**Background**

Older people and children often walk about during a video call, and a camera that stays still loses them. We want a desktop camera for two-way calls that turns and tilts to follow the caller. It has its own screen, microphone, speaker, and a call key and an end key. It sells to families as an accessory for a phone app.

**Goals**

- Follow a person who walks past at 1 m/s, 2 m away.
- Turn through at least 310°, and look from 10° down to 60° up.
- A screen of at least 65 mm diagonal that the caller can see wherever the camera looks.
- See the caller in a dark room.
- A light press of one finger works a key while the camera stands free. It must neither tip nor slide.
- A memory card (microSD) that can be changed without tools.

**Constraints**

- 60,000 a year; factory cost at most 22 euros.
- The body stands within a 90 mm circle. Height is at most 170 mm in any pose, and nothing reaches more than 70 mm from the turning axis.
- Mass at most 300 g.
- Supply: a 5 V, 2 A adapter over USB-C; 3 W in a call.
- Indoors, 0 to 35 °C.
- With the base held, a key survives a thumb's push of 30 N, and a sideways pull of 10 N anywhere on the moving head parts nothing.
- The underside fits our existing wall plate. This has a 22 mm boss with two opposite springy tabs, 6 mm wide and 1.3 mm thick, which turn into a bore of 26 mm, 2.6 mm deep.

# The design

**What the caller's walk asks for**

1. **Speed and loads.** At 1 m/s and 2 m the caller moves 0.5 rad/s, or 29°/s. I run both axes at 44°/s. The hard loads come from hands: 30 N on a key, and 10 N sideways at the top of the head.

**Where the screen goes**

2. **Screen and lens share one moving head.** A screen fixed in the base would be cheaper, but a caller at 90° to it could not see it. A 2.8 inch module has a 43.2 x 57.6 mm picture, 72 mm across the diagonal. Its 50 mm tray and the lens above it give a head 57 mm wide and 107 mm long.

3. **A yoke with two arms.** With a single arm, 10 N on the head's free side, 57 mm out, puts 570 N mm on a journal some 7 mm long: about 80 N at its edges. Two arms carry the head at both sides. The base and yoke are 79.5 mm across.

4. **Tilt axis at 103 mm.** The head's lower end sweeps a radius of 58.8 mm, and the floor of the U lies 59.8 mm below the axis. That leaves 1 mm, which keeps the camera low but is tight.

**Turning without a gearbox of our own**

5. **One bought geared stepper for both axes.** A common hobby servo turns only 180°. A DC gearmotor needs an encoder. A 24 mm stepper with 64:1 gearing needs neither belt nor sensor, and using it twice serves the cost aim. Each axis finds its stop at power-up; a full pan takes 350/44 = 8 s.

6. **The tilt motor sits in the head.** Even in a 90 mm body, an arm would have 45 - 29.4 - 3.1 = 12.5 mm inside its walls, and the can is 19 mm deep. In the head, its can lies 6.5 mm behind the axis and helps to balance screen and window.

7. **Torque.** The motor gives 20 mN m behind its driver, and 25 at a full 5 V.
   - Tilt: a 125 g head, 3 mm out of balance, asks 1.23 N x 3 mm = 3.7 mN m. Friction at the 5.5 mm journal radius adds 1.23 x 0.2 x 5.5 = 1.4.
   - Pan: 175 g on the thrust ring asks 1.7 N x 0.2 x 15.7 mm = 5.3 mN m.
   - The rest is for starting and for bending the harness, whose share is still to be measured. The masses are estimates.

8. **The pan shaft is spared most of the head's loads.** A greased 24 mm journal runs with 0.3 mm play in the deck's sleeve. An acetal ring takes the weight, and an acetal retainer under the hub stops the yoke from lifting. A 10 N pull at the head's top gives 10 x (152 - 36) = 1,160 N mm. Over the 29.7 mm from ring edge to retainer edge that is 39 N, which would otherwise bend the motor's shaft.

9. **Crush ribs grip the shafts.** The flats vary from 2.8 to 3.0 mm. Four ribs, 2.76 mm from tip to tip, are 0.04 to 0.24 mm tight on any of them, so new sockets add no backlash; creep is to be tested.

10. **The tilt pivots are acetal.** The right one is the shaft's socket, the left one a hollow bush for the wires. Each has a key in a sector of the head's side, and these keys are the stops. The bush reaches 7 mm into the head, because I estimate that a 10 N pull spreads the arms by about 5 mm.

**Twelve wires across a turning joint**

11. **A rolling harness.** A slip ring for twelve circuits costs too much for a travel under one turn, and the motor's shaft blocks the way up the middle. The 2.2 mm harness lies in a chamber 3 mm high, along a fence on the deck, and turns back round a drum on the yoke floor. For 175° of pan its bend moves 175 x 18.7/(18.7 + 32.8) = 63.5°. A clamp in each link squeezes it to 1.6 mm, so that no plug is pulled.

12. **An arm that opens.** Pivots are pressed in from inside the arms, and the harness is clamped there. The yoke is therefore a white shell and a separate grey liner, both screwed to the yoke floor.

**Keys that don't push the camera over**

13. **Soft keys instead of ballast.** Both keys stand on moulded arms of 2 x 1 mm. The arm adds about 0.2 N to the switch's 0.7 N. The rear feet stand 18 mm behind the axis, so the camera tips at 2.55 N x 18/26.4 = 1.7 N. Ballast would cost mass and money.

14. **A board that bears a thumb.** The key board stands in two slots. With 30 N on one key, it bends at 30 x 10 x 29.2/39.2 = 223 N mm. Over a section of 22.6 x 1.2²/6 = 5.4 mm³ that is 41 MPa, against over 300 for FR4. The slots' ribs are tied to the front screw posts.

**Light, sound and heat**

15. Each of two clear optics covers a white and an infrared LED. A foam ring keeps their light out of the lens, and a switched filter lets the sensor use the infrared. The processor's 0.7 W crosses a pad squeezed to 1.6 mm: 0.7 x 0.0016/(2 x 0.0001) = 5.6 K. An aluminium plate of 40 x 51.5 mm spreads it, and five vents open the head's back.

**Making**

- Base cup, head shells, yoke, deck, bracket, keys, clamps and bezel: injection-moulded ABS. At an assumed 30 s a shot, one cavity needs 500 h a year for a piece used once. Main walls are 1.4 to 1.8 mm, with draft along the pull. Slides form only the side openings and the tilt motor's seat.
- Thrust ring, retainer and both pivots: moulded acetal, which runs well on ABS.
- LED optics: moulded PC. Microphone boot: pressed silicone.
- Window: 1 mm smoked acrylic, laser-cut, held by laser-cut black PET tape that also frames the screen.
- Foam seals: die-cut. Heat spreader: blanked aluminium. Five circuit boards: FR4.
- Bought: motors, display, lens and holder, speaker, switches, connectors, feet and 43 thread-forming screws.

**Assembly and service**

1. Bond the bezel into the front shell from the front. Fill the shell from behind: display, optics, LED board, bracket, spreader, main board, motor. Clamp the harness, add the camera, close the head, bond the window.
2. Pass the harness through the liner, hold the head in place, and press in bush and socket. A steel blade through a rear vent backs the motor's can.
3. Clamp the harness, slide the yoke shell up over the liner and screw on the floor.
4. Add thrust ring, deck, retainer, base clamp and pan motor.
5. Fit keys, boards and speaker in the cup, plug in the yoke, close the cup with four screws and stick the feet over them.

For service, peel off the feet to open the base. Four screws at the rear open the head.

**Check against the brief**

- Following: speed met, 44°/s against 29; the tracking itself is to be tested.
- Angles: met, 350° of pan (310° asked), 15° down (10°) and 75° up (60°).
- Screen: met, 72 mm against 65, and it turns with the lens.
- Dark room: to be tested.
- Light press: met for tipping, 0.9 N against 1.7 N. Sliding needs a friction of 0.9/2.55 = 0.35: to be tested on polished tables.
- Card: met, with a fingernail, once the head looks up; when it looks level, the slot in its underside is about 2 mm from the floor of the U.
- Size: met; 79.5 mm across (90 allowed), 152 mm high at most (170), 59 mm reach when looking up (70).
- Mass: 260 g by estimate, against 300; to be weighed.
- Supply: the rail draws at most 1.2 A, within the adapter's 2 A. The 3 W is a budget, to be measured: motors, processor, display and infrared take 1.2 + 0.7 + 0.3 + 0.35 = 2.55 W before Wi-Fi, camera and sound.
- 0 to 35 °C: to be tested; the plate's rise above the room has to be worked out first.
- 30 N on a key: the board holds by calculation; switches and slots to be tested.
- 10 N pull: to be tested; the arms' spread is an estimate. At 5 mm, with the head's 0.25 mm of side play, the tilt motor's shaft would slip out of its socket, which it enters by 5.2 mm, so the spread has to be calculated, and the arms stiffened if it is confirmed.
- Wall plate: fits by its sizes, as the lugs leave 22.4 mm for the 22 mm boss, and 1.4 mm above them for the 1.3 mm tabs; the snap over the lugs' 0.25 mm ridge is to be tested. The feet stand 0.8 mm proud, so the plate's outline must be compared with them.
- Cost: not costed; prices have to be gathered and added up before release. The shared motor, the harness in place of a slip ring and the lack of encoders and ballast serve it.

Still open:

- A jab above 1.7 N tips the camera; the buyer has to say if that will do, or else the cup needs ballast.
- The gearboxes have 1 to 3° of backlash, up to 105 mm at 2 m; if it upsets the tracking, each axis needs a spring to take it up.
- Processor and image sensor are not yet chosen, so their pins must be mapped before boards are ordered.

design.py (build123d, millimetres) builds the pieces and their assembly, and ends with product, the parts list, where each made piece names the folder of its shop programs. Its other words: bodies: what moves as one, the first standing still; joins: how the copies of a body hold; joints: a tree, each at 0 in the pose drawn; stops: copies that meet at the end of a range; followers: pushed along until they touch; cables: drawn only; order: each copy with the way it comes from, and how far; show: about six seconds of the product at work; limbs: a latch, tab or flap that bends as part of its piece; yearly: how many are made in a year; spec: the ratings, loads, sizes and flows of such a product; drives: what moves each axis; tools: tool points with their payload. Part 1 of 3:

FILE: design.py
"""Pan-tilt video call camera: a base with two call keys, a yoke that pans on it, a head with lens and screen that tilts."""

import functools
import math

from build123d import *


# ---- moulding and screws
WALL = 1.8  # base cup and head shells
PLATE = 1.6  # deck, yoke floor and bracket
RIB = 1.1
DRAFT = 0.6  # bosses, ribs and bores
BOSS_D = 4.4  # for the 2 mm thread-forming screws
PILOT_D = 1.6
CLEAR_D = 2.3
WELL_D = 4.4  # room for a screw's head
CORE_D = 2.3  # cores out a long boss from its far end
MOTOR_BOSS_D = 5.8  # for the 2.9 mm screws
MOTOR_PILOT_D = 2.3
FIT = 0.2  # across a moulded piece that is located in another
CLOSE_FIT = 0.06  # across a dowel, a stepper's shaft, and the tilt motor's collar
PRESS = 0.08  # a light press: across a pivot's seat and key

# ---- 24BYJ48 geared stepper
CAN_D, CAN_H = 24, 19
SHAFT_OFFSET = 6.5
EAR_PITCH, EAR_W, EAR_T, EAR_HOLE = 31, 7, 0.8, 4.2
COLLAR_D, COLLAR_H = 7.5, 1.5
SHAFT_D, SHAFT_L, FLATS, FLATS_L = 5, 10, 3, 6
COVER_W, COVER_OUT = 14.2, 17
SHAFT_END_PLAY = 0.8  # between a socket and the flats' shoulder
CRUSH_GAP, CRUSH_PITCH, CRUSH_L = 2.76, 3, 3.8  # a socket's crush ribs, for flats of 2.8 to 3: tip to tip, side by side, and their length

# ---- base
BODY_D = 79.5
BODY_DRAFT = 0.7
SEAM_Z, SEAM_R = 36, 0.2
SEAM_GAP = 0.5  # five moulded heights add up in it
BASE_Z = 0.8
BASE_EDGE_R = 16.5
FOOT_D, FOOT_H = 8, 2.2
FEET = [(x, y) for x in (-17.5, 17.5) for y in (-15, 18)]  # the rear pair stands back against the push on a key
POST_Z = 25  # where the deck's posts stand on the cup's
MOUNT_D, MOUNT_Z = 26, 3.4
MOUNT_LUG, MOUNT_STOP = (50, 1.8, 1.2), 7  # a lug's degrees, width and thickness; degrees of the wall at its end
MOUNT_RAMP, MOUNT_DETENT = 3.2, 0.25  # length of a lug's lead-in; height of the ridge that a tab snaps behind
KEY_D, KEY_Z = 11.5, 26.4
KEY_GAP = 0.3  # running play of moulded pieces
KEY_XS = (-9.6, 9.6)
KEY_BACK_Y, KEY_ARM = -32.8, (2, 1)  # the arms' rear face, width and thickness
KEY_BAR = (21.6, 10.8, 13)  # length, underside and top
KEY_SCREWS = [(-6, -30.6), (6, -30.6)]
SWITCH_H, SWITCH_TRAVEL, SWITCH_PLAY = 4.3, 0.25, 0.15
KEY_BOARD = (42, 22.6, 1.2)
KEY_BOARD_Y = KEY_BACK_Y + SWITCH_PLAY + SWITCH_H  # its front face
KEY_SLOT = (KEY_BOARD_Y - 0.17, KEY_BOARD_Y + KEY_BOARD[2] + 0.01)  # a finger presses the board against the second, rear face
KEY_BOARD_Z = 22.5  # its middle
KEY_SLOT_X, KEY_SLOT_Z, KEY_SLOT_TOP = 19.6, 13.5, 28  # the ribs that it stands in reach above its switches
SPEAKER_D, SPEAKER_Y, SPEAKER_Z = 28, 24.2, 19.7
SPEAKER_OPEN_D, BAFFLE_Y, SPEAKER_SEAL_T = 24, 25.65, 2  # the foam is squeezed by a third
NOTCH_X, NOTCH_Z, NOTCH_W = -20, 32.5, 4.4  # the power lead crosses the baffle here
GRILLE_D, GRILLE_PITCH, GRILLE_COUNT, GRILLE_Z = 1.5, 3, (11, 4), 27.5
USB_SHELL, USB_OPENING = (8.94, 3.26, 6.8), (9.5, 3.7)  # USB Type-C receptacle
USB_AXIS = 1.8  # its middle above the board
INLET_Z, INLET_T = 13.8, 1.2  # inlet board
INLET_SCREWS = [(-11.7, 30.8), (11.7, 30.8)]
PORT_Y, PORT_RECESS = 38.2, (14, 7.6)  # takes a USB Type-C plug's grip of 12.35 x 6.5
PORT_Z = INLET_Z + INLET_T + USB_AXIS

# ---- pan joint
PAN_RANGE = 350
DECK_Z, FLOOR_Z, DISC_D = 34, 38.6, 75.5  # undersides of deck and yoke floor
FLOOR_SEAT_Z = FLOOR_Z + 1.9 + PLATE  # top of the floor's screw wells, which keep the heads out of the harness's chamber
JOURNAL_D, JOURNAL_PLAY, JOURNAL_Z = 24, 0.3, 31.3  # greased
THRUST = (32.6, 27.6, 1)  # greased ring: outside, bore, thickness
RETAINER_D, RETAINER_T, LIFT_PLAY = 26.8, 2, 0.3
HUB_D, HUB_SCREW_R = 8.4, 8.5  # socket boss
PAN_MOTOR_Z = 24.5
DRUM_R, FENCE_R = 17.5, 34  # the harness rolls between the floor's drum and the deck's fence
PAN_STOP_R, PAN_PLAY = (35.5, 37.3), 0.4  # the stop's lugs; under drum and lug and over the fence

# ---- yoke
YOKE_WALL = 1.7
ARM_BEND_Z, ARM_BEND_R = 97, 85  # the arms curve in above this height
U_FLOOR_Z, U_HALF, U_CROWN_R, U_CORNER_R, U_DRAFT = 43.2, 29, 54, 17, 0.55
LINER_T, LINER_PLAY = 1.4, 0.15
EDGE_LAND = 0.3  # the shell's edge along the liner is blunt
DRAIN_D = 9.5  # the hole in the floor of the U
SHELL_SCREWS = [(x, y) for x in (-23, 23) for y in (-23.5, 23.5)]
LINER_SCREWS = [(x, y) for x in (-23.5, 23.5) for y in (-14.2, 14.2)]
ARM_RIB_Y, ARM_RIB_Z = 5.2, 94  # two ribs back each pivot and guide the harness

# ---- tilt joint
PIVOT_Z = 103
TILT = 12  # the head looks up by this much
TILT_DOWN, TILT_UP = 15, 75
PIVOT_D, PIVOT_PLAY, PIVOT_SEAT_D, PIVOT_BORE_D = 11, 0.3, 13.2, 8  # greased
SOCKET_JOURNAL_D = 10.9  # the motor's shaft centres the driven side
BUSH_SLIT, BUSH_SLIT_TURN = 2, 240  # the harness is laid in through it; it faces the rear, away from the load
BUSH_REACH, BUSH_MOUTH = 7, 0.5  # into the head, further than a knock spreads the arms; the chamfer at each end of its bore
SIDE_PLAY = 0.25  # between the head and each pivot's shoulder
PIVOT_SINK = 0.8  # countersunk rim, flush with the liner's back
STOP_KEY_R, STOP_KEY_W = 13, 3.3  # the harness's plug passes the keyed hole in the liner
TILT_MOTOR_X, MOTOR_WALL_X = 17, 18.9  # the two faces of the wall that carries the motor

# ---- head, in its own frame: x right, y up the face, z out of the face, the tilt axis through the origin
FACE_Z = 17.5
BACK_Z = -29.5
FACE = (27.3, 46, -56, 51, 17.3, 13.8)  # half width, top, bottom, crown radius, upper and lower corner radius
WAIST = (28.5, 48, -58.8, 52, 18.7, 15.6)  # the same where the shells meet, at z = 0
BACK = (11.5, 14, -24.8, 20, 8.7, 8.1)  # the same, toward which the dome runs
RIM, RIM_R = 1.2, 0.5
WINDOW_T, TAPE_T, TAPE_PLAY = 1, 0.2, 0.5
WINDOW_PLAY = 0.4  # the gaps round lens and lights outlast the laser's scatter
SEAT_Z = FACE_Z - WINDOW_T - TAPE_T
INNER_Z = SEAT_Z - 1.5  # inside of the front wall
LIP_H = 1.4
SCREEN, SCREEN_Y = (43.2, 57.6), -8.4
DISPLAY, DISPLAY_Y, DISPLAY_Z = (50, 69, 2.5), -11, 12.2  # 2.8 inch TFT module
CELL = (48, 67, 1.1)  # its glass, flush in the tray
LENS_Y, BEZEL_D, BEZEL_BORE = 33.3, 17.5, 12.5
BEZEL_SPIGOT_D, SEAL_Z = 16.2, 14.2
LENS_D, LENS_GLASS_D, LENS_Z = 14, 10, 16.1
FOCUS_PLAY = 0.5  # the lens can be screwed out by this much before it meets the bezel
LEDS = [(-15.5, LENS_Y), (15.5, LENS_Y)]
LED_D = 7
MIC, MIC_D = (-10.8, 40.6), 1.4
BOOT_D, BOOT_NOSE_D = 5.2, 2.8
CARD_X, CARD_SLOT = 6.5, (12.6, 2.1)  # for a microSD card of 11 x 1
CARD_AT, CARD_TURN, CARD_SOCKET = (6.3, -55.9), 7, (14, 14.5, 1.8)  # the socket's mouth lies square to the chin, in a pocket of its wall
SERVICE_X, SERVICE_Y = 0.5, -58.4  # mouth of the service socket; a USB Type-C plug's grip stays clear of the chin
RESET_X, RESET_W, RESET_ZS = -8.2, 3.4, (3.8, 13.5)
RESET_SLIT = 0.8  # wide enough for the slide's blade
RESET_T = 0.9  # the tab is thinned from inside
RESET_Y, RESET_TRAVEL, RESET_SWING = -56.35, 0.2, 3.4  # tip of the switch's button, its stroke, and the tab's degrees
VENT, VENT_PITCH, VENT_COUNT, VENT_Y = (14, 1.4), 3.2, 5, 2
HEAD_SCREWS = [(-22.5, 26.5), (22.5, 26.5), (-18.5, -48.2), (18.5, -48.2)]
BRACKET_SCREWS = [(-17.3, 26.2), (17.3, 26.2), (-5, -48.4)]
BRACKET_DOWELS, DOWEL_D = [(13.2, 26), (-9.1, -48.4)], 1.8  # the first in a hole, the second in a slot
BRACKET_Z, BRACKET_EAR = DISPLAY_Z - PLATE, 1.3
GASKET_T, GASKET_FITTED = 1, 0.65
LED_SCREWS = [(-22.4, LENS_Y), (22.4, LENS_Y)]
LED_BOARD_Z, SMALL_BOARD_T = 11, 1
MAIN_Z, MAIN_T = 6.1, 1
MAIN_CORNER = (-16.4, 8)  # cut out of main board and spreader for the harness's clamp
MAIN_SCREWS = [(-12.4, 13), (11, 13), (-21.5, -40), (21.5, -40)]
FLEX_SLOT_AT = (-12, -42)  # the display's flat cable passes the main board here
PROCESSOR_AT, PROCESSOR = (-4, -12), (10, 10, 0.9)
SPREADER, SPREADER_AT, SPREADER_HOLE_D = (40, 51.5, 1), (-4, -8.25), 4.8
THERMAL_PAD = (10, 10, 2)
CONTACT, CONTACT_AT = (3, 2, 2.7), (12, -1)  # spring finger that grounds the spreader: length, width, free height
SENSOR_Z = -5.9  # rear of the sensor board
SENSOR_SCREWS = [(-11, 21.2), (11, 21.2)]
HOLDER_SCREWS = [(-10, LENS_Y), (10, LENS_Y)]
AERIAL, AERIAL_Z = (20, 6, 0.2), 2.2  # inside the top of the front shell

# ---- 1.25 mm wire-to-board connectors: (ways, x, y, turn) on the rear of each board
PIN_PITCH, SOCKET_H, PLUG_H = 1.25, 4.7, 5.7
MAIN_SOCKETS = {"harness": (12, -20.5, -19.5, 90), "tilt": (5, 9, -25.5, 0), "light": (4, -15, 0.6, 90), "microphone": (2, -8.9, 1.8, 90)}
KEY_SOCKETS = {"harness": (12, -5, -4, 0), "pan": (5, 11, 6.5, 0), "speaker": (2, -0.7, 6.5, 0), "power": (4, -11.7, 6.5, 0)}
LED_SOCKET = (4, -13, 35.4, 90)
FILTER_SOCKET = (2, 0, 38.6, 0)
DISPLAY_FLEX_AT, CAMERA_FLEX_AT, SENSOR_FLEX_AT, AERIAL_SOCKET_AT = (-11, -35), (-2, 11), (0, 24), (20.5, -31.5)
INLET_WIRES_AT, MIC_WIRES_AT, WIRE_PITCH = (-6.8, 32.1), (-17.6, 38.3), 1.8  # leads that are soldered in holes

# ---- harness: twelve wires in a sleeve, clamped in each link
HARNESS_D, HARNESS_SQUEEZED = 2.2, 1.6  # free, and under a clamp's tongue
CLAMP_T, CLAMP_REACH, CLAMP_TONGUE, CLAMP_CHEEK = 1.8, 3.4, 1, 1.2  # the bar; from its screw to the groove; into the groove; beyond it
BASE_GRIP, YOKE_GRIP, HEAD_GRIP = (-31.4, 0, 30.5, 90), (-25.8, 4.5, 45.8, 215), (-19.3, 12.9, 0.6, 270)  # (x, y, z, heading) of the harness in each clamp
PLUG_WINDOW = (18.6, 3.8)  # passes the harness's plug square on
DECK_WINDOW, FLOOR_WINDOW = (30.9, 154), (19.6, YOKE_GRIP[3] - 90, 7)  # how far from the axis, toward which degrees, and how far aside

HEAD = Pos(0, 0, PIVOT_Z) * Rot(90 - TILT, 0, 0)
LOW = (Align.CENTER, Align.CENTER, Align.MIN)
HIGH = (Align.CENTER, Align.CENTER, Align.MAX)


# ---------------------------------------------------------------- features that recur

def tan(degrees):
    return math.tan(math.radians(degrees))


def polar(r, degrees):
    return r * math.cos(math.radians(degrees)), r * math.sin(math.radians(degrees))


def peg(d, root, tip, at=(0, 0), draft=DRAFT):
    """A boss or a core pin along z: d across at its tip, and wider by the draft toward its root."""
    plane, high = Plane((*at, root), z_dir=(0, 0, tip - root)), abs(tip - root)
    return Solid.make_cone(d / 2 + high * tan(draft), d / 2, high, plane) if draft else Solid.make_cylinder(d / 2, high, plane)


def pin(d, start, end, at=(0, 0)):
    """A plain cylinder along z."""
    return peg(d, start, end, at, 0)


def pilot(mouth, end, at, d=PILOT_D):
    """The cored hole for a thread-forming screw: d across at its mouth."""
    return peg(d - 2 * abs(end - mouth) * tan(DRAFT), mouth, end, at)


def rib(wide, long, root, tip, at=(0, 0), turn=0, draft=DRAFT):
    """A rib along z: wide x long at its tip, and larger by the draft toward its root."""
    more = 2 * abs(tip - root) * tan(draft)
    ends = [Pos(*at, z) * Rot(0, 0, turn) * Wire.make_rect(wide + m, long + m) for z, m in ((root, more), (tip, 0))]
    return Solid.make_loft(ends, ruled=True)


def sector(inner, outer, middle, angle, start, end):
    """A piece of a ring about z."""
    section = Face(Wire.make_polygon([(inner, 0, start), (outer, 0, start), (outer, 0, end), (inner, 0, end)]))
    return Solid.revolve(section, angle, Axis.Z).rotate(Axis.Z, middle - angle / 2)


def prism(outline, high):
    return Solid.extrude(Face(outline), (0, 0, high))


def clamp_place(grip):
    """On the tip of a clamp's boss, which stands to the right of the heading; x points to the harness."""
    *at, heading = grip
    return Pos(*at) * Rot(0, 0, heading + 90) * Pos(-CLAMP_REACH, 0, -CLAMP_TONGUE - HARNESS_SQUEEZED / 2)


def clamp_seat(grip, root):
    """A boss that hangs from root, and beside it a round-bottomed groove for the harness"""
    place, deep, end = clamp_place(grip), CLAMP_TONGUE + HARNESS_SQUEEZED, CLAMP_REACH + HARNESS_D / 2 + CLAMP_CHEEK
    high = root - place.position.Z
    with BuildPart() as seat:
        add([peg(BOSS_D, high, 0), rib(end, 2, high, 0, (end / 2, 0))])
        with BuildSketch(Plane.XZ):
            with Locations((CLAMP_REACH, 0)):
                SlotOverall(2 * deep, HARNESS_D, rotation=90)
        extrude(amount=BOSS_D, both=True, mode=Mode.SUBTRACT)
        add(pilot(0, min(high, 6), (0, 0)), mode=Mode.SUBTRACT)
    return place * seat.part


def make_harness_clamp():
    """A bar whose tongue enters the groove of its seat, is clocked by it, and squeezes the harness"""
    end = CLAMP_REACH + HARNESS_D / 2 + CLAMP_CHEEK
    with BuildPart() as clamp:
        with BuildSketch():
            with Locations((-BOSS_D / 2, 0)):
                RectangleRounded(BOSS_D / 2 + end, BOSS_D, 1, align=(Align.MIN, Align.CENTER))
            Circle(CLEAR_D / 2, mode=Mode.SUBTRACT)
        extrude(amount=-CLAMP_T)
        add(rib(HARNESS_D - FIT - 0.1, BOSS_D - 1, 0, CLAMP_TONGUE, (CLAMP_REACH, 0), draft=3))
        fillet(clamp.edges().group_by(Axis.Z)[-1].filter_by(Axis.X), 0.6)
    return clamp.part


def plug_window(r, degrees, aside=0):
    """The slot by which the harness enters or leaves its chamber"""
    with BuildPart() as window:
        with BuildSketch(Plane.XY.offset(DECK_Z)):
            with Locations(Rot(0, 0, degrees) * Pos(r, aside)):
                SlotOverall(*PLUG_WINDOW, rotation=90)
        extrude(amount=FLOOR_Z + PLATE - DECK_Z, taper=-2 * DRAFT)
    return window.part


def stop_key(z, play=0, tip=0):
    """The outline of a pivot's key, from its axis out along x"""
    with BuildSketch(Plane.XY.offset(z)) as key:
        SlotOverall(STOP_KEY_R + tip, STOP_KEY_W + play, align=(Align.MIN, Align.CENTER))
    return key.sketch


def shaft_socket(mouth, end):
    """The seat for the stepper's shaft: past a lead-in it guides the flats onto four ramped crush ribs, which grip them"""
    way, r = math.copysign(1, end - mouth), 0.5
    with BuildPart() as room:
        add(pin(SHAFT_D + CLOSE_FIT, mouth, end))
        add(rib(2 * SHAFT_D, FLATS + FIT / 2, mouth, end, draft=0), mode=Mode.INTERSECT)
        with BuildSketch(Plane.XY.offset(end - way * CRUSH_L)) as ribs:
            with GridLocations(CRUSH_PITCH, CRUSH_GAP + 2 * r, 2, 2):
                RegularPolygon(r, 4)
        extrude(amount=way * CRUSH_L, mode=Mode.SUBTRACT)
        extrude(ribs.sketch, amount=-way, taper=10, mode=Mode.SUBTRACT)
        add(peg(FLATS - 0.4, mouth, mouth + way * 1.5, draft=45))
    return room.part


# ---------------------------------------------------------------- the skin

def skin_r(z):
    """Radius of the yoke at a height."""
    return BODY_D / 2 - (z - SEAM_Z) * tan(BODY_DRAFT) - ARM_BEND_R + math.sqrt(ARM_BEND_R**2 - max(z - ARM_BEND_Z, 0) ** 2)


@functools.cache
def cup_body(inset=0):
    top, r = SEAM_Z - SEAM_GAP / 2 + inset, BODY_D / 2 - inset
    with BuildPart() as body:
        with BuildSketch(Plane.XZ) as section:
            Polygon((0, BASE_Z + inset), (r - (SEAM_Z - BASE_Z) * tan(BODY_DRAFT), BASE_Z + inset), (r, top), (0, top), align=None)
            fillet(section.vertices().group_by(Axis.Y)[0].sort_by(Axis.X)[-1], BASE_EDGE_R - inset)
        revolve(axis=Axis.Z)
    return body.part


@functools.cache
def yoke_body(inset=0):
    bottom, top = SEAM_Z + SEAM_GAP / 2 - inset, ARM_BEND_Z + 40
    at = lambda z: (skin_r(z) - inset * ARM_BEND_R / math.sqrt(ARM_BEND_R**2 - max(z - ARM_BEND_Z, 0) ** 2), z)
    with BuildPart() as body:
        with BuildSketch(Plane.XZ):
            with BuildLine():
                Polyline(at(top), (0, top), (0, bottom), at(bottom), at(ARM_BEND_Z))
                Spline(*[at(z) for z in range(ARM_BEND_Z, top + 1, 5)])
            make_face()
        revolve(axis=Axis.Z)
    return body.part


def u_points(out):
    """Seven points (x, z) up the right half of the U's bottom, out from its face: three on the crown, four round the corner."""
    joint = math.degrees(math.asin((U_HALF - U_CORNER_R) / (U_CROWN_R - U_CORNER_R)))
    cx, drop = polar(U_CROWN_R - U_CORNER_R, joint - 90)
    crown = [polar(U_CROWN_R + out, joint * k / 2 - 90) for k in range(3)]
    corner = [polar(U_CORNER_R + out, joint - 90 + (90 - U_DRAFT - joint) * k / 4) for k in range(1, 5)]
    return [(x, U_FLOOR_Z + U_CROWN_R + z) for x, z in crown + [(cx + x, drop + z) for x, z in corner]]


def u_half(z, out=0):
    x, start = u_points(out)[-1]
    return x + (z - start) * tan(U_DRAFT)


@functools.cache
def channel(out=0):
    """The U between the arms, from front to back."""
    right, top = u_points(out), 2 * PIVOT_Z
    left = [(-x, z) for x, z in right]
    with BuildPart() as body:
        with BuildSketch(Plane.XZ):
            with BuildLine():
                ThreePointArc(left[2], right[0], right[2])
                ThreePointArc(*left[2::2])
                ThreePointArc(*right[2::2])
                Polyline(right[-1], (u_half(top, out), top), (-u_half(top, out), top), left[-1])
            make_face()
        extrude(amount=BODY_D, both=True)
    return body.part


@functools.cache
def arm_outline(out):
    """The arms from the side: the line along which the U, out from its face, meets the skin."""
    tip = next(z / 20 for z in range(20 * ARM_BEND_Z, 3000) if skin_r(z / 20) < u_half(z / 20, out))
    heights = [tip - d for d in (60, 50, 40, 31, 23, 16, 10, 5, 2, 0.6)]
    side = [(math.sqrt(skin_r(z) ** 2 - x * x), z) for x, z in u_points(out) + [(u_half(z, out), z) for z in heights]]
    y, z = side[0]
    with BuildPart() as body:
        with BuildSketch(Plane.YZ):
            with BuildLine():
                Spline(*side, (0, tip), *[(-a, b) for a, b in side[::-1]])
                Polyline((y, z), (y + 2, z - 2), (y + 2, 0), (-y - 2, 0), (-y - 2, z - 2), (-y, z))
            make_face()
        extrude(amount=BODY_D, both=True)
    return body.part


def pill(sizes, z, inset=0):
    """The head's outline: two straight sides, and at each end a crown between two round corners."""
    half, top, bottom, crown, upper, lower = (v - math.copysign(inset, v) for v in sizes)
    ends = []
    for end, r, way in ((top, upper, 1), (bottom, lower, -1)):
        joint = math.asin((half - r) / (crown - r))
        y = end - way * (crown - (crown - r) * math.cos(joint))
        on = lambda side, t: (side * (half - r + r * math.sin(t)), y + way * r * math.cos(t), z)
        turns = (math.pi / 2, (joint + math.pi / 2) / 2, joint)
        arcs = [[on(way, t) for t in turns], [on(way, joint), (0, end, z), on(-way, joint)], [on(-way, t) for t in turns[::-1]]]
        ends.append([Edge.make_three_point_arc(*points) for points in arcs])
    above, below = ends
    return Wire([*above, Edge.make_line(above[2] @ 1, below[0] @ 0), *below, Edge.make_line(below[2] @ 1, above[0] @ 0)])


def front_sizes(z):
    """The front shell swells from its face to the waist, where one degree of draft is left."""
    t = z / FACE_Z
    return [w + (f - w) * (0.25 * t + 0.75 * t * t) for f, w in zip(FACE, WAIST)]


@functools.cache
def front_body(inset=0, start=0, end=FACE_Z):
    heights = [start + (end - start) * k / 3 for k in range(4)]
    return Solid.make_loft([pill(front_sizes(z), z, inset) for z in heights])


@functools.cache
def rear_body(inset=0):
    """The dome of the head's back, a superellipse in section"""
    rings, power = [], 2.5
    for k in range(13):
        c, s = polar(1, 86 * k / 12)
        c, s = (v / (c**power + s**power) ** (1 / power) for v in (c, s))
        sizes = [w + (b - w) * (1 - c + 0.03 * s) for b, w in zip(BACK, WAIST)]
        rings.append(pill(sizes, (BACK_Z + inset) * s, inset * c))
    return Solid.make_loft(rings)


# ---------------------------------------------------------------- base

def key_holes(reach=BODY_D / 2 + 1):
    with BuildPart() as holes:
        with Locations(Rot(90, 0, 0)):
            add([pin(KEY_D + 2 * KEY_GAP, reach, -KEY_BACK_Y + 1, (x, KEY_Z)) for x in KEY_XS])
    return holes.part


def rear_openings(reach=BODY_D / 2 + 1):
    """Sound holes and the recessed supply port"""
    with BuildPart() as holes:
        with BuildSketch(Plane.XZ.offset(-reach)):
            with Locations((0, GRILLE_Z)):
                with GridLocations(GRILLE_PITCH, GRILLE_PITCH, *GRILLE_COUNT):
                    Circle(GRILLE_D / 2)
            with Locations((0, PORT_Z)):
                SlotOverall(*USB_OPENING)
        extrude(amount=reach - BODY_D / 2 + 6)
        with BuildSketch(Plane.XZ.offset(-PORT_Y)):
            with Locations((0, PORT_Z)):
                RectangleRounded(*PORT_RECESS, 2.5)
        extrude(amount=PORT_Y - reach)
    return holes.part


MOUNT_TURNS = (90, 270)


def mount_windows(start, end):
    """The mould reaches the twist-lock's lugs through these"""
    return [sector(MOUNT_D / 2 - MOUNT_LUG[1] - 0.2, MOUNT_D / 2, a - 1, MOUNT_LUG[0] + 2, start, end) for a in MOUNT_TURNS]


def mount_lugs():
    """A tab of the wall plate rides up each lug's ramp, snaps behind the ridge, and stops at the end wall"""
    (angle, wide, thick), r = MOUNT_LUG, MOUNT_D / 2
    entry = -polar(r - wide, angle / 2)[1]
    ridge = entry + MOUNT_RAMP
    with BuildPart() as lug:
        with BuildSketch(Plane.YZ):
            with Locations((0, BASE_Z)):
                Polygon((-r, 0), (r, 0), (r, thick), (ridge + 2 * MOUNT_DETENT, thick), (ridge, thick + MOUNT_DETENT), (entry, thick / 2), (-r, thick / 2), align=None)
        extrude(amount=MOUNT_D)
        add(sector(r - wide, r + 0.5, 0, angle, 0, MOUNT_Z), mode=Mode.INTERSECT)
        add(sector(r - wide, r + 0.5, (angle + MOUNT_STOP) / 2, MOUNT_STOP, BASE_Z, MOUNT_Z + 0.5))
    return [lug.part.rotate(Axis.Z, a) for a in MOUNT_TURNS]


def make_base_cup():
    top = DECK_Z - 0.2
    with BuildPart() as inside:  # everything in the cup
        add(peg(MOUNT_D + 3, 0, MOUNT_Z + PLATE))
        for at in FEET:
            add([peg(WELL_D + 2.6, 0, POST_Z + 0.8, at), peg(FOOT_D + 3, 0, FOOT_H + 1.4, at)])
        add([peg(BOSS_D, 0, KEY_BAR[1], at) for at in KEY_SCREWS])
        add([peg(BOSS_D, 0, INLET_Z, at) for at in INLET_SCREWS])
        add([rib(RIB, 15, 0, KEY_SLOT_TOP, (x, KEY_BOARD_Y - 1.6)) for x in (-KEY_SLOT_X, KEY_SLOT_X)])
        add(rib(BODY_D, RIB, 0, top, (0, BAFFLE_Y + 0.05 + RIB / 2)))  # the speaker's baffle, its two guides and its rest
        for side in (-1, 1):
            add(rib(RIB, 4.4, 0, SPEAKER_Z + 4, (side * (SPEAKER_D / 2 + 0.8), SPEAKER_Y - 0.1)))
            add(rib(3, RIB, 0, SPEAKER_Z + 3.5, (side * (SPEAKER_D / 2 - 0.4), SPEAKER_Y - 1.75)))
            add(rib(1.6, 2.6, 0, SPEAKER_Z + 3, (side * (SPEAKER_D / 2 + 1.3), SPEAKER_Y - 2.9), side * 25))  # ties the guide to the rear post
            add(rib(RIB, 5.4, 0, POST_Z, (side * (KEY_SLOT_X - 0.5), KEY_BOARD_Y + 8), side * 12))  # ties the key board's slot to the front post
        add(rib(RIB, 4.6, 0, SPEAKER_Z - SPEAKER_D / 2, (0, SPEAKER_Y - 0.2)))
        add(rib(PORT_RECESS[0] + 2, 3, 0, PORT_Z + PORT_RECESS[1] / 2 + 1, (0, PORT_Y + 0.55)))  # backs the port's recess
        with BuildSketch(Plane.XZ.offset(-BAFFLE_Y + 1)):  # the sound opening, open to the top
            with Locations((0, SPEAKER_Z)):
                Circle(SPEAKER_OPEN_D / 2)
                Polygon((-SPEAKER_OPEN_D / 2, -0.3), (SPEAKER_OPEN_D / 2, -0.3), (SPEAKER_OPEN_D / 2 + 0.3, 20), (-SPEAKER_OPEN_D / 2 - 0.3, 20), align=None)
        extrude(amount=-3, mode=Mode.SUBTRACT)
        for floor, draft in ((KEY_SLOT_Z, DRAFT), (KEY_SLOT_TOP - 1.2, 35)):  # the key board's slots and their lead-ins
            add(rib(KEY_BOARD[0] + 2, KEY_SLOT[1] - KEY_SLOT[0], KEY_SLOT_TOP + 1, floor, (0, sum(KEY_SLOT) / 2), draft=draft), mode=Mode.SUBTRACT)
        add(rib(NOTCH_W, 4, DECK_Z, NOTCH_Z, (NOTCH_X, BAFFLE_Y)), mode=Mode.SUBTRACT)
        add(cup_body(WALL / 2), mode=Mode.INTERSECT)
    with BuildPart() as cup:
        add(cup_body())
        fillet(cup.edges().group_by(Axis.Z)[-1], SEAM_R)
        add(cup_body(WALL), mode=Mode.SUBTRACT)
        add(inside.part)
        add([key_holes(), rear_openings()], mode=Mode.SUBTRACT)
        for at in FEET:  # a screw under each foot
            add([peg(FOOT_D + 0.3, -1, FOOT_H, at), peg(WELL_D, 0, POST_Z - PLATE, at), pin(CLEAR_D, 0, POST_Z + 1, at), peg(BOSS_D + 0.6, POST_Z + 1, POST_Z, at, 10)], mode=Mode.SUBTRACT)
        add([pilot(KEY_BAR[1], KEY_BAR[1] - 5.4, at) for at in KEY_SCREWS], mode=Mode.SUBTRACT)
        add([pilot(INLET_Z, INLET_Z - 7, at) for at in INLET_SCREWS], mode=Mode.SUBTRACT)
        add([pin(MOUNT_D, 0, MOUNT_Z), *mount_windows(MOUNT_Z, MOUNT_Z + 3)], mode=Mode.SUBTRACT)
        add(mount_lugs())
    return cup.part


def make_key_pair():
    """Two caps, flush with the cup, each on a springy arm that rises from one bar."""
    back, (wide, thick), (long, bottom, top) = -KEY_BACK_Y, KEY_ARM, KEY_BAR
    with BuildPart() as hollows:
        with Locations(Rot(90, 0, 0)):
            add([peg(KEY_D - 2.4, back - 1, BODY_D / 2, (x, KEY_Z)) for x in KEY_XS])
        add(cup_body(1.4), mode=Mode.INTERSECT)
    with BuildPart() as keys:
        with Locations(Rot(90, 0, 0)):
            add([peg(KEY_D - 0.05, back, BODY_D / 2 + 1, (x, KEY_Z)) for x in KEY_XS])
        add(cup_body(), mode=Mode.INTERSECT)
        add(hollows.part, mode=Mode.SUBTRACT)
        with Locations(Rot(90, 0, 0)):  # a stem on each switch
            add([peg(2.6, back + 4.8, back, (x, KEY_Z)) for x in KEY_XS])
        with BuildSketch(Plane.XZ.offset(back)):  # bar and arms
            with Locations((0, bottom)):
                Rectangle(long, top - bottom, align=(Align.CENTER, Align.MIN))
            with Locations(*[(x, top) for x in KEY_XS]):
                Rectangle(wide, KEY_Z - KEY_D / 2 + 0.6 - top, align=(Align.CENTER, Align.MIN))
        extrude(amount=thick)
        with BuildSketch(Plane.XY.offset(bottom)):  # two forked feet
            with Locations(*[(x, KEY_BACK_Y) for x, _ in KEY_SCREWS]):
                Trapezoid(5.2, 4, 89, align=(Align.CENTER, Align.MIN))
            with Locations(*KEY_SCREWS):
                Circle(CLEAR_D / 2, mode=Mode.SUBTRACT)
                Rectangle(CLEAR_D, 3, align=(Align.CENTER, Align.MIN), mode=Mode.SUBTRACT)
        extrude(amount=1.2)
    return keys.part


PAN_MOTOR = Pos(0, 0, PAN_MOTOR_Z) * Rot(0, 0, 90)
PAN_EARS = [(SHAFT_OFFSET, y) for y in (-EAR_PITCH / 2, EAR_PITCH / 2)]
HUB_SCREWS = [polar(HUB_SCREW_R, a) for a in (0, 120, 240)]
STOP_ANGLE = (360 - PAN_RANGE) / 2


def make_deck():
    """Closes the cup over the key board, and carries the pan journal's sleeve, the fence of the harness's chamber, the stop and the motor"""
    top, bottom, sleeve = DECK_Z + PLATE, JOURNAL_Z + LIFT_PLAY, FLOOR_Z - 0.8
    with BuildPart() as deck:
        add(pin(DISC_D, DECK_Z, top))
        chamfer(deck.edges().group_by(Axis.Z)[0], 0.4)
        add([peg(JOURNAL_D + 3.3, DECK_Z, bottom), pin(JOURNAL_D + 3.3, top, sleeve)])  # the sleeve centres the thrust ring
        with BuildSketch(Plane.XZ):  # the fence
            with Locations((FENCE_R + RIB / 2, top)):
                Trapezoid(RIB, FLOOR_Z - PAN_PLAY - top, 90 - 2 * DRAFT, align=(Align.CENTER, Align.MIN))
        revolve(axis=Axis.Z)
        add([sector(FENCE_R + 0.5, PAN_STOP_R[1], 90, STOP_ANGLE, top, FLOOR_Z - PAN_PLAY - 0.1), clamp_seat(BASE_GRIP, DECK_Z)])
        add(plug_window(*DECK_WINDOW), mode=Mode.SUBTRACT)
        for x, y in FEET:
            add([peg(BOSS_D + 0.4, DECK_Z, POST_Z, (x, y)), rib(9, RIB, DECK_Z, DECK_Z - 2, (0.75 * x, 0.75 * y), math.degrees(math.atan2(y, x)))])
        for x, y in PAN_EARS:
            add([peg(MOTOR_BOSS_D, DECK_Z, PAN_MOTOR_Z, (x, y)), rib(2.4, 3, DECK_Z, bottom + 0.4, (0.83 * x, 0.83 * y), math.degrees(math.atan2(y, x)))])
        with BuildPart() as tongue:  # closes the baffle above the speaker
            add(rib(SPEAKER_OPEN_D - 0.4, 1, DECK_Z, SPEAKER_Z + 6.5, (0, BAFFLE_Y + 0.6)))
            with Locations(Location((0, BAFFLE_Y, SPEAKER_Z), (-90, 0, 0))):
                Cylinder(SPEAKER_OPEN_D / 2, 6, mode=Mode.SUBTRACT)
                Cone(SPEAKER_OPEN_D / 2 + 1, SPEAKER_OPEN_D / 2 - 0.2, 0.7, align=LOW, mode=Mode.SUBTRACT)  # leads in over the foam
        add([peg(JOURNAL_D + JOURNAL_PLAY - 0.14, FLOOR_Z, JOURNAL_Z), peg(JOURNAL_D, sleeve + 0.1, sleeve - 0.5, draft=45)], mode=Mode.SUBTRACT)
        add([pilot(POST_Z, DECK_Z, at) for at in FEET] + [pilot(PAN_MOTOR_Z, DECK_Z, at, MOTOR_PILOT_D) for at in PAN_EARS], mode=Mode.SUBTRACT)
    return deck.part


def make_thrust_ring():
    with BuildPart() as ring:
        with BuildSketch():
            Circle(THRUST[0] / 2)
            Circle(THRUST[1] / 2, mode=Mode.SUBTRACT)
        extrude(amount=THRUST[2])
    return ring.part


def make_retainer():
    """Screwed under the hub, it reaches under the deck's sleeve"""
    with BuildPart() as retainer:
        Cylinder(RETAINER_D / 2, RETAINER_T, align=LOW)
        add(pin(HUB_D + 0.3, 0, RETAINER_T), mode=Mode.SUBTRACT)
        add([pin(CLEAR_D, 0, RETAINER_T, at) for at in HUB_SCREWS], mode=Mode.SUBTRACT)
    return retainer.part


def make_speaker_seal():
    with BuildPart() as seal:
        with BuildSketch():
            Circle(SPEAKER_D / 2 - 0.1)
            Circle(SPEAKER_D / 2 - 3.2, mode=Mode.SUBTRACT)
        extrude(amount=SPEAKER_SEAL_T)
    return seal.part


def make_key_board():
    """Two switches in front; behind, the sockets that join the base's leads to the harness"""
    wide, high, thick = KEY_BOARD
    with BuildPart() as board:
        with BuildSketch() as outline:
            Rectangle(wide, high)
            with Locations(*[(x, KEY_SLOT_Z - KEY_BOARD_Z) for x in (-KEY_SLOT_X - 4, KEY_SLOT_X + 4)]):
                Rectangle(9.8, 5, align=(Align.CENTER, Align.MAX), mode=Mode.SUBTRACT)
            fillet(outline.vertices(), 0.6)
        extrude(amount=thick)
    return board.part


def make_inlet_board():
    half = [(14.6, 28.1), (14.6, 33.4), (5.4, 36.8)]
    with BuildPart() as board:
        with BuildSketch() as outline:
            Polygon(*half, *[(-x, y) for x, y in half[::-1]], align=None)
            fillet(outline.vertices(), 0.8)
            with Locations(*INLET_SCREWS):
                Circle(1.1, mode=Mode.SUBTRACT)
        extrude(amount=INLET_T)
    return board.part


# ---------------------------------------------------------------- yoke

STOP_TURN = (TILT_UP - TILT_DOWN) / 2  # the keys point down the head when it is half way through its range
PIVOT_OUT_X = u_half(PIVOT_Z - STOP_KEY_R, LINER_T)
PIVOT_IN_X, JOURNAL_END_X = WAIST[0] + SIDE_PLAY, WAIST[0] - WALL - 0.6
BUSH_END_X = WAIST[0] - BUSH_REACH


def pivot_place(side):
    """z along the tilt axis, outward; x toward the key."""
    y, z = polar(1, -90 - STOP_TURN)
    return Plane((0, 0, PIVOT_Z), x_dir=(0, y, z), z_dir=(side, 0, 0)).location


def pivot_seat(side, reach=WAIST[0] + 5):
    """The countersunk, keyed hole in an arm of the liner"""
    r, start = PIVOT_SEAT_D / 2, PIVOT_OUT_X - PIVOT_SINK
    slot = stop_key(PIVOT_IN_X, FIT, 2 * FIT)  # longer than the key, for the gate's mark
    with BuildPart() as seat:
        with BuildSketch(Plane.XZ):
            Polygon((0, PIVOT_IN_X), (r, PIVOT_IN_X), (r, start), (r + 1.2, start + 1.2), (r + 1.2, reach), (0, reach), align=None)
        revolve(axis=Axis.Z)
        extrude(slot, amount=reach - PIVOT_IN_X)
    return pivot_place(side) * seat.part


def make_yoke_shell():
    with BuildPart() as inside:
        add([peg(BOSS_D + 0.4, FLOOR_Z + 20, FLOOR_SEAT_Z, at) for at in SHELL_SCREWS])
        for x, y in SHELL_SCREWS:  # two ribs in a V tie each boss to the wall
            for turn in (math.degrees(math.atan2(y, x)) + math.copysign(1, x * y) * spread for spread in (-32, 55)):
                dx, dy = polar(5.5, turn)
                add(rib(8, RIB, FLOOR_Z + 22, FLOOR_SEAT_Z + 0.3, (x + dx, y + dy), turn))
        add([rib(BODY_D, 1, ARM_RIB_Z + 40, ARM_RIB_Z, (0, y)) for y in (-ARM_RIB_Y, ARM_RIB_Y)])
        add(yoke_body(YOKE_WALL / 2), mode=Mode.INTERSECT)
    with BuildPart() as shell:
        add(yoke_body())
        fillet(shell.edges().group_by(Axis.Z)[0], SEAM_R)
        add(yoke_body(YOKE_WALL), mode=Mode.SUBTRACT)
        add(inside.part)
        add(channel(LINER_T + LINER_PLAY), mode=Mode.SUBTRACT)
        add(arm_outline(LINER_T + LINER_PLAY + EDGE_LAND), mode=Mode.INTERSECT)
        add([pilot(FLOOR_SEAT_Z, FLOOR_Z + 12, at) for at in SHELL_SCREWS], mode=Mode.SUBTRACT)
    return shell.part


def make_liner():
    with BuildPart() as bosses:
        add([peg(BOSS_D, FLOOR_Z + 20, FLOOR_SEAT_Z, at) for at in LINER_SCREWS] + [clamp_seat(YOKE_GRIP, FLOOR_Z + 20)])
        add([pilot(FLOOR_SEAT_Z, FLOOR_SEAT_Z + 5.2, at) for at in LINER_SCREWS], mode=Mode.SUBTRACT)
        add(channel(LINER_T / 2), mode=Mode.SUBTRACT)
    with BuildPart() as cut:
        add(channel(LINER_T))
        add(yoke_body(), mode=Mode.INTERSECT)
    back = [face for face in cut.faces() if face.geom_type in (GeomType.PLANE, GeomType.CYLINDER) and face.normal_at().Z < 0]
    with BuildPart() as liner:
        add(Solid.thicken(Shell(back), -LINER_T))  # its edge is square all round
        add(bosses.part)
        add([pin(DRAIN_D, FLOOR_Z, PIVOT_Z), pivot_seat(1), pivot_seat(-1)], mode=Mode.SUBTRACT)
    return liner.part


def make_yoke_floor():
    """Joins shell and liner, and carries the pan journal with the socket for the motor's shaft, and the drum of the harness's chamber"""
    top, mouth = FLOOR_Z + PLATE, PAN_MOTOR_Z + SHAFT_L - FLATS_L + SHAFT_END_PLAY
    ring, lowest, skirt = DECK_Z + PLATE + THRUST[2], DECK_Z + PLATE + PAN_PLAY, (THRUST[0] + 2 * FIT) / 2
    with BuildPart() as floor:
        add(peg(JOURNAL_D - 0.14, FLOOR_Z, JOURNAL_Z))
        chamfer(floor.edges().group_by(Axis.Z)[0], 0.3)
        add(peg(JOURNAL_D - 2 * PLATE, JOURNAL_Z, FLOOR_Z), mode=Mode.SUBTRACT)
        add([pin(DISC_D, FLOOR_Z, top), peg(HUB_D, FLOOR_Z, mouth), peg(DRAIN_D - 0.3, top, U_FLOOR_Z - 0.9)])
        for x, y in HUB_SCREWS:
            add([peg(BOSS_D, FLOOR_Z, JOURNAL_Z, (x, y)), rib(1.6, 3.4, FLOOR_Z, JOURNAL_Z + 0.4, (1.2 * x, 1.2 * y), math.degrees(math.atan2(y, x)))])
        with BuildSketch(Plane.XZ):  # the drum rides on the thrust ring, and its skirt keeps the grease from the harness
            Polygon((skirt - 1.4, FLOOR_Z), (skirt - 1.4, ring), (skirt, ring), (skirt, lowest), (DRUM_R, lowest), (DRUM_R, FLOOR_Z), align=None)
        revolve(axis=Axis.Z)
        add(sector(*PAN_STOP_R, 270, STOP_ANGLE, lowest, FLOOR_Z))
        add([peg(WELL_D + 2.6, top, FLOOR_SEAT_Z, at) for at in SHELL_SCREWS])
        add([peg(WELL_D + 2.6, top, FLOOR_SEAT_Z + 0.8, at) for at in LINER_SCREWS])  # with seats that clock the liner
        add([peg(BOSS_D + FIT, FLOOR_SEAT_Z + 1, FLOOR_SEAT_Z, at, 10) for at in LINER_SCREWS], mode=Mode.SUBTRACT)
        for at in LINER_SCREWS + SHELL_SCREWS:
            add([peg(WELL_D, FLOOR_Z, FLOOR_SEAT_Z - PLATE, at), pin(CLEAR_D, FLOOR_Z, FLOOR_SEAT_Z, at)], mode=Mode.SUBTRACT)
        add([pilot(JOURNAL_Z, FLOOR_Z, at) for at in HUB_SCREWS], mode=Mode.SUBTRACT)
        add([shaft_socket(mouth, mouth + FLATS_L), peg(DRAIN_D - 3.3, U_FLOOR_Z, mouth + FLATS_L + 1.4), plug_window(*FLOOR_WINDOW)], mode=Mode.SUBTRACT)
    return floor.part


def pivot_body(journal, nose):
    """What bush and socket share: countersunk rim, shoulder, journal, a nose that leads in, the key that stops the tilt, and a seat that is pressed into the liner"""
    seat, r, tight = (PIVOT_SEAT_D + PRESS) / 2, journal / 2, PIVOT_IN_X + 0.6
    key = [stop_key(JOURNAL_END_X), stop_key(PIVOT_IN_X), stop_key(tight, FIT + PRESS), stop_key(PIVOT_OUT_X, FIT + PRESS)]
    with BuildPart() as body:
        with BuildSketch(Plane.XZ):
            Polygon((0, PIVOT_OUT_X), (0, nose[-1][1]), *nose[::-1], (r - 0.03, JOURNAL_END_X), (r, PIVOT_IN_X), (seat - FIT, PIVOT_IN_X), (seat, tight),
                    (seat, PIVOT_OUT_X - PIVOT_SINK), (seat + PIVOT_SINK - 0.3, PIVOT_OUT_X - 0.3), (seat + PIVOT_SINK - 0.3, PIVOT_OUT_X), align=None)
        revolve(axis=Axis.Z)
        loft(key, ruled=True)
    return body.part


def make_shaft_socket():
    """Pressed on the tilt motor's shaft, it holds that still in the right arm"""
    mouth, step = TILT_MOTOR_X + SHAFT_L - FLATS_L + SHAFT_END_PLAY, WAIST[0] - WALL - 1.7
    with BuildPart() as socket:
        add(pivot_body(SOCKET_JOURNAL_D, [(HUB_D / 2, step), (HUB_D / 2 - 0.05, mouth + 0.4), (HUB_D / 2 - 0.45, mouth)]))
        add([shaft_socket(mouth, mouth + FLATS_L), peg(PIVOT_BORE_D, PIVOT_OUT_X, mouth + FLATS_L)], mode=Mode.SUBTRACT)
    return socket.part


def make_pivot_bush():
    """The hollow pivot in the left arm, slit so that it slips sideways over the harness"""
    end, r = BUSH_END_X, PIVOT_D / 2
    with BuildPart() as bush:
        add(pivot_body(PIVOT_D, [(r - 0.08, end + 0.4), (r - 0.4, end)]))
        add(peg(PIVOT_BORE_D, PIVOT_OUT_X, end + BUSH_MOUTH), mode=Mode.SUBTRACT)
        add([peg(PIVOT_BORE_D, mouth, mouth + way * BUSH_MOUTH, draft=45) for mouth, way in ((PIVOT_OUT_X, -1), (end, 1))], mode=Mode.SUBTRACT)
        add(rib(PIVOT_D / 2, BUSH_SLIT, end, PIVOT_OUT_X, polar(PIVOT_D / 2, BUSH_SLIT_TURN), BUSH_SLIT_TURN), mode=Mode.SUBTRACT)
    return bush.part


# ---------------------------------------------------------------- head

TILT_MOTOR = Plane((TILT_MOTOR_X, 0, 0), x_dir=(0, 1, 0), z_dir=(1, 0, 0)).location
SERVICE_Z = MAIN_Z - USB_AXIS
CARD_Z = MAIN_Z + MAIN_T + CARD_SLOT[1] / 2
HEAD_CLAMP_AT = tuple(clamp_place(HEAD_GRIP).position)[:2]
CARD_PLACE = Pos(*CARD_AT, MAIN_Z + MAIN_T) * Rot(0, 0, CARD_TURN)


def pivot_bores(reach=WAIST[0] + 2):
    """The bores that the shells form between them, each with the sector in which a pivot's key works"""
    r, half, start = STOP_KEY_R - STOP_KEY_W / 2 + 0.3, (TILT_DOWN + TILT_UP) / 2, WAIST[0] - WALL - 1
    with BuildPart() as bores:
        with BuildSketch(Plane.YZ.offset(start), Plane.YZ.offset(-reach)):
            with BuildLine():
                Polyline(polar(r, 180 - half), (0, 0), polar(r, 180 + half))
                CenterArc((0, 0), r, 180 - half, 2 * half)
            make_face()
            offset(amount=STOP_KEY_W / 2 + 0.03)
            Circle((PIVOT_D + PIVOT_PLAY) / 2)
        extrude(amount=reach - start)
    return bores.part

def chin_openings(reach=6):
    """In the head's underside: card slot, service port, and the slit round the reset tab."""
    with BuildPart() as openings:
        with BuildSketch(Plane.XZ.offset(-WAIST[2] - 4.6)):
            with Locations((RESET_X, RESET_ZS[1])):
                RectangleRounded(RESET_W + 2 * RESET_SLIT, RESET_ZS[1] - RESET_ZS[0] + RESET_SLIT, 0.3, align=(Align.CENTER, Align.MAX))
            with Locations((RESET_X, RESET_ZS[0])):
                RectangleRounded(RESET_W, FACE_Z, 0.5, align=(Align.CENTER, Align.MIN), mode=Mode.SUBTRACT)
            with Locations((CARD_X, CARD_Z)):
                RectangleRounded(*CARD_SLOT, 0.5)
            with Locations((SERVICE_X, SERVICE_Z)):
                SlotOverall(*USB_OPENING)
        extrude(amount=reach)
    return openings.part


def card_pocket():
    """Takes the card socket's mouth into the wall, so that a latched card lies flush with the chin and can't ride over the socket"""
    return CARD_PLACE * rib(CARD_SOCKET[0] + 2 * FIT, 6, -CARD_Z, CARD_SLOT[1] + FIT, (0, 3 - FIT / 2))


def web(at, root, tip, wide=2.4):
    """Ties a boss near the head's rim to the wall"""
    x, y = at
    turn = math.degrees(math.atan2(y - min(max(y, -38), 26), math.copysign(abs(x) - 12, x)))
    dx, dy = polar(4, turn)
    return rib(6, wide, root, tip, (x + dx, y + dy), turn)


def make_front_shell():
    wide, long, _ = DISPLAY
    bosses = ((HEAD_SCREWS, 0), (BRACKET_SCREWS, BRACKET_Z), (LED_SCREWS, LED_BOARD_Z + SMALL_BOARD_T))
    with BuildPart() as inside:
        add([peg(BOSS_D, SEAT_Z, tip, at) for places, tip in bosses for at in places])
        add([web(at, SEAT_Z, LIP_H + 1) for at in HEAD_SCREWS] + [web(at, SEAT_Z, LED_BOARD_Z + SMALL_BOARD_T + 0.3, 3) for at in LED_SCREWS])
        add([rib(3, 2.6, SEAT_Z, BRACKET_Z + 0.3, ((a[0] + b[0]) / 2, (a[1] + b[1]) / 2)) for a, b in zip(HEAD_SCREWS[:2], BRACKET_SCREWS)])
        for dowel, screw in zip(BRACKET_DOWELS, BRACKET_SCREWS[1:]):  # each dowel stands on a post beside a screw's boss
            add([peg(DOWEL_D + 1, SEAT_Z, BRACKET_Z, dowel), rib(3, 2, SEAT_Z, BRACKET_Z + 0.3, ((dowel[0] + screw[0]) / 2, screw[1]))])
            add([pin(DOWEL_D, BRACKET_Z, BRACKET_Z - 1.1, dowel), peg(DOWEL_D - 0.6, BRACKET_Z - 1.1, BRACKET_Z - 1.4, dowel, 45)])
        add([rib(3, RIB, SEAT_Z, DISPLAY_Z + 0.5, (side * (wide / 2 + 1), y)) for side in (-1, 1) for y in (-32, -11, 14)])
        add([rib(4, 1.6, SEAT_Z, DISPLAY_Z + 0.5, (x, DISPLAY_Y + side * (long / 2 + 0.6))) for x, side in ((-11, 1), (11, 1), (7, -1))])
        add(pin(BEZEL_SPIGOT_D + 3, SEAT_Z, SEAL_Z, (0, LENS_Y)))
        add(front_body(WALL / 2, -1, SEAT_Z - 0.3), mode=Mode.INTERSECT)
    with BuildPart() as groove:  # thins the reset tab
        add(front_body(RESET_T, -1, INNER_Z))
        add(rib(RESET_W + 2 * RESET_SLIT + 1, 10, -2, FACE_Z, (RESET_X, RESET_Y)), mode=Mode.INTERSECT)
    with BuildPart() as shell:
        add(front_body())
        fillet(shell.faces().sort_by(Axis.Z)[-1].edges(), RIM_R)
        add([front_body(WALL, -1, INNER_Z), groove.part, prism(pill(WAIST, -1, WALL / 2 - 0.05), LIP_H + 1.2), prism(pill(FACE, SEAT_Z, RIM), 2)], mode=Mode.SUBTRACT)
        add(inside.part)
        with BuildSketch(Plane.XY.offset(DISPLAY_Z + DISPLAY[2] + GASKET_FITTED)):  # the display's pocket
            with Locations((0, DISPLAY_Y)):
                RectangleRounded(wide + 0.4, long + 0.4, 1.5)
        extrude(amount=-5, taper=-DRAFT, mode=Mode.SUBTRACT)
        with BuildSketch(Plane.XY.offset(FACE_Z)):
            with Locations((0, SCREEN_Y)):
                RectangleRounded(SCREEN[0] + 0.8, SCREEN[1] + 0.8, 0.5)
            for at, d in (((0, LENS_Y), BEZEL_SPIGOT_D), (MIC, BOOT_NOSE_D), *((at, LED_D) for at in LEDS)):
                with Locations(at):
                    Circle((d + FIT) / 2)
        extrude(amount=SEAL_Z - FACE_Z, mode=Mode.SUBTRACT)
        add([pilot(tip, SEAT_Z, at) for places, tip in bosses for at in places], mode=Mode.SUBTRACT)
        add([peg(CORE_D - 0.2, FACE_Z, 6.5, at) for at in HEAD_SCREWS], mode=Mode.SUBTRACT)
        add([pivot_bores(), chin_openings(), card_pocket()], mode=Mode.SUBTRACT)
    return shell.part


def make_rear_shell():
    """The head's back, with a lip into the front shell and four screw wells"""
    with BuildPart() as inside:
        add([peg(WELL_D + 2.2, BACK_Z, 0, at) for at in HEAD_SCREWS] + [web(at, BACK_Z, -0.4, 3.6) for at in HEAD_SCREWS])
        add(rear_body(WALL / 2), mode=Mode.INTERSECT)
    with BuildPart() as shell:
        add([rear_body(), prism(pill(WAIST, 0, WALL / 2 + 0.07), LIP_H)])
        add([rear_body(WALL), prism(pill(WAIST, 0, WALL), LIP_H)], mode=Mode.SUBTRACT)
        add(inside.part)
        add([peg(WELL_D, BACK_Z, -1.4, at) for at in HEAD_SCREWS] + [pin(CLEAR_D, BACK_Z, 0, at) for at in HEAD_SCREWS], mode=Mode.SUBTRACT)
        with BuildSketch(Plane.XY.offset(BACK_Z - 1)):  # vents
            with Locations((0, VENT_Y)):
                with GridLocations(0, VENT_PITCH, 1, VENT_COUNT):
                    SlotOverall(*VENT)
        extrude(amount=4, mode=Mode.SUBTRACT)
        add(pivot_bores(), mode=Mode.SUBTRACT)
    return shell.part


def face_sheet(play, thickness, open_screen):
    """A flat piece in the front shell's recess, with this much play across its outline and each of its round openings."""
    with BuildPart() as sheet:
        with BuildSketch():
            add(Face(pill(FACE, 0, RIM + play / 2)))
            if open_screen:
                with Locations((0, SCREEN_Y)):
                    RectangleRounded(SCREEN[0] + FIT, SCREEN[1] + FIT, 0.3, mode=Mode.SUBTRACT)
            for at, d in (((0, LENS_Y), BEZEL_D), (MIC, MIC_D - WINDOW_PLAY), *((at, LED_D) for at in LEDS)):
                with Locations(at):
                    Circle((d + play) / 2, mode=Mode.SUBTRACT)
        extrude(amount=thickness)
    return sheet.part


def make_window():
    """One lightly smoked sheet over the whole face, unbroken over the screen, which guards the display."""
    return face_sheet(WINDOW_PLAY, WINDOW_T, False)


def make_window_tape():
    """Black behind the window: it frames the screen, bonds the window all round, and seals the microphone's port."""
    return face_sheet(TAPE_PLAY, TAPE_T, True)


def make_display_gasket():
    with BuildPart() as gasket:
        with BuildSketch():
            with Locations((0, DISPLAY_Y)):
                RectangleRounded(*DISPLAY[:2], 1.5)
            with Locations((0, SCREEN_Y)):
                RectangleRounded(SCREEN[0] + 0.4, SCREEN[1] + 0.4, 0.5, mode=Mode.SUBTRACT)
        extrude(amount=GASKET_T)
    return gasket.part


def make_lens_bezel():
    r, bore, front = BEZEL_D / 2, BEZEL_BORE / 2, FACE_Z + 0.2
    with BuildPart() as bezel:
        with BuildSketch(Plane.XZ):
            Polygon((LENS_D / 2 + 0.15, SEAL_Z), (BEZEL_SPIGOT_D / 2, SEAL_Z), (BEZEL_SPIGOT_D / 2, SEAT_Z), (r, SEAT_Z), (r, front - 0.2), (r - 0.3, front),
                    (LENS_D / 2, front), (bore, front - 0.6), (bore, LENS_Z + FOCUS_PLAY), (LENS_D / 2 + 0.15, LENS_Z + FOCUS_PLAY), align=None)
        revolve(axis=Axis.Z)
    return bezel.part


def make_light_seal():
    """Keeps the LEDs' light out of the lens"""
    with BuildPart() as seal:
        with BuildSketch():
            Circle(LENS_D / 2 + 2.8)
            Circle(LENS_D / 2 - 0.3, mode=Mode.SUBTRACT)
        extrude(amount=3)
    return seal.part


def make_led_optic():
    """A collimator with stepped rings in its face."""
    r, front, foot = LED_D / 2, FACE_Z - 0.1, LED_BOARD_Z + SMALL_BOARD_T
    with BuildPart() as optic:
        with BuildSketch(Plane.XZ):
            with BuildLine():
                Polyline((2.3, foot + 1.9), (2.5, foot), (r + 0.2, foot), (r + 0.2, INNER_Z - 1), (r + 0.9, INNER_Z - 1), (r + 0.9, INNER_Z), (r, INNER_Z), (r - 0.05, front),
                         (2.9, front), (2.6, front - 0.4), (1.9, front - 0.4), (1.7, front - 0.8), (1, front - 0.8))
                TangentArc((0, front - 0.5), (1, front - 0.8), tangent=(1, 0))
                Line((0, front - 0.5), (0, foot + 1.4))
                TangentArc((0, foot + 1.4), (2.3, foot + 1.9), tangent=(1, 0))
            make_face()
        revolve(axis=Axis.Z)
    return optic.part


def make_microphone_boot():
    """Seals the capsule to the front shell, which squeezes it by a seventh"""
    foot = LED_BOARD_Z + SMALL_BOARD_T
    with BuildPart() as boot:
        add([pin(BOOT_D, foot, INNER_Z + 0.45), pin(BOOT_NOSE_D, INNER_Z, SEAT_Z)])
        add([pin(3.75, foot, foot + 1.9), pin(MIC_D, foot, FACE_Z)], mode=Mode.SUBTRACT)
    return boot.part
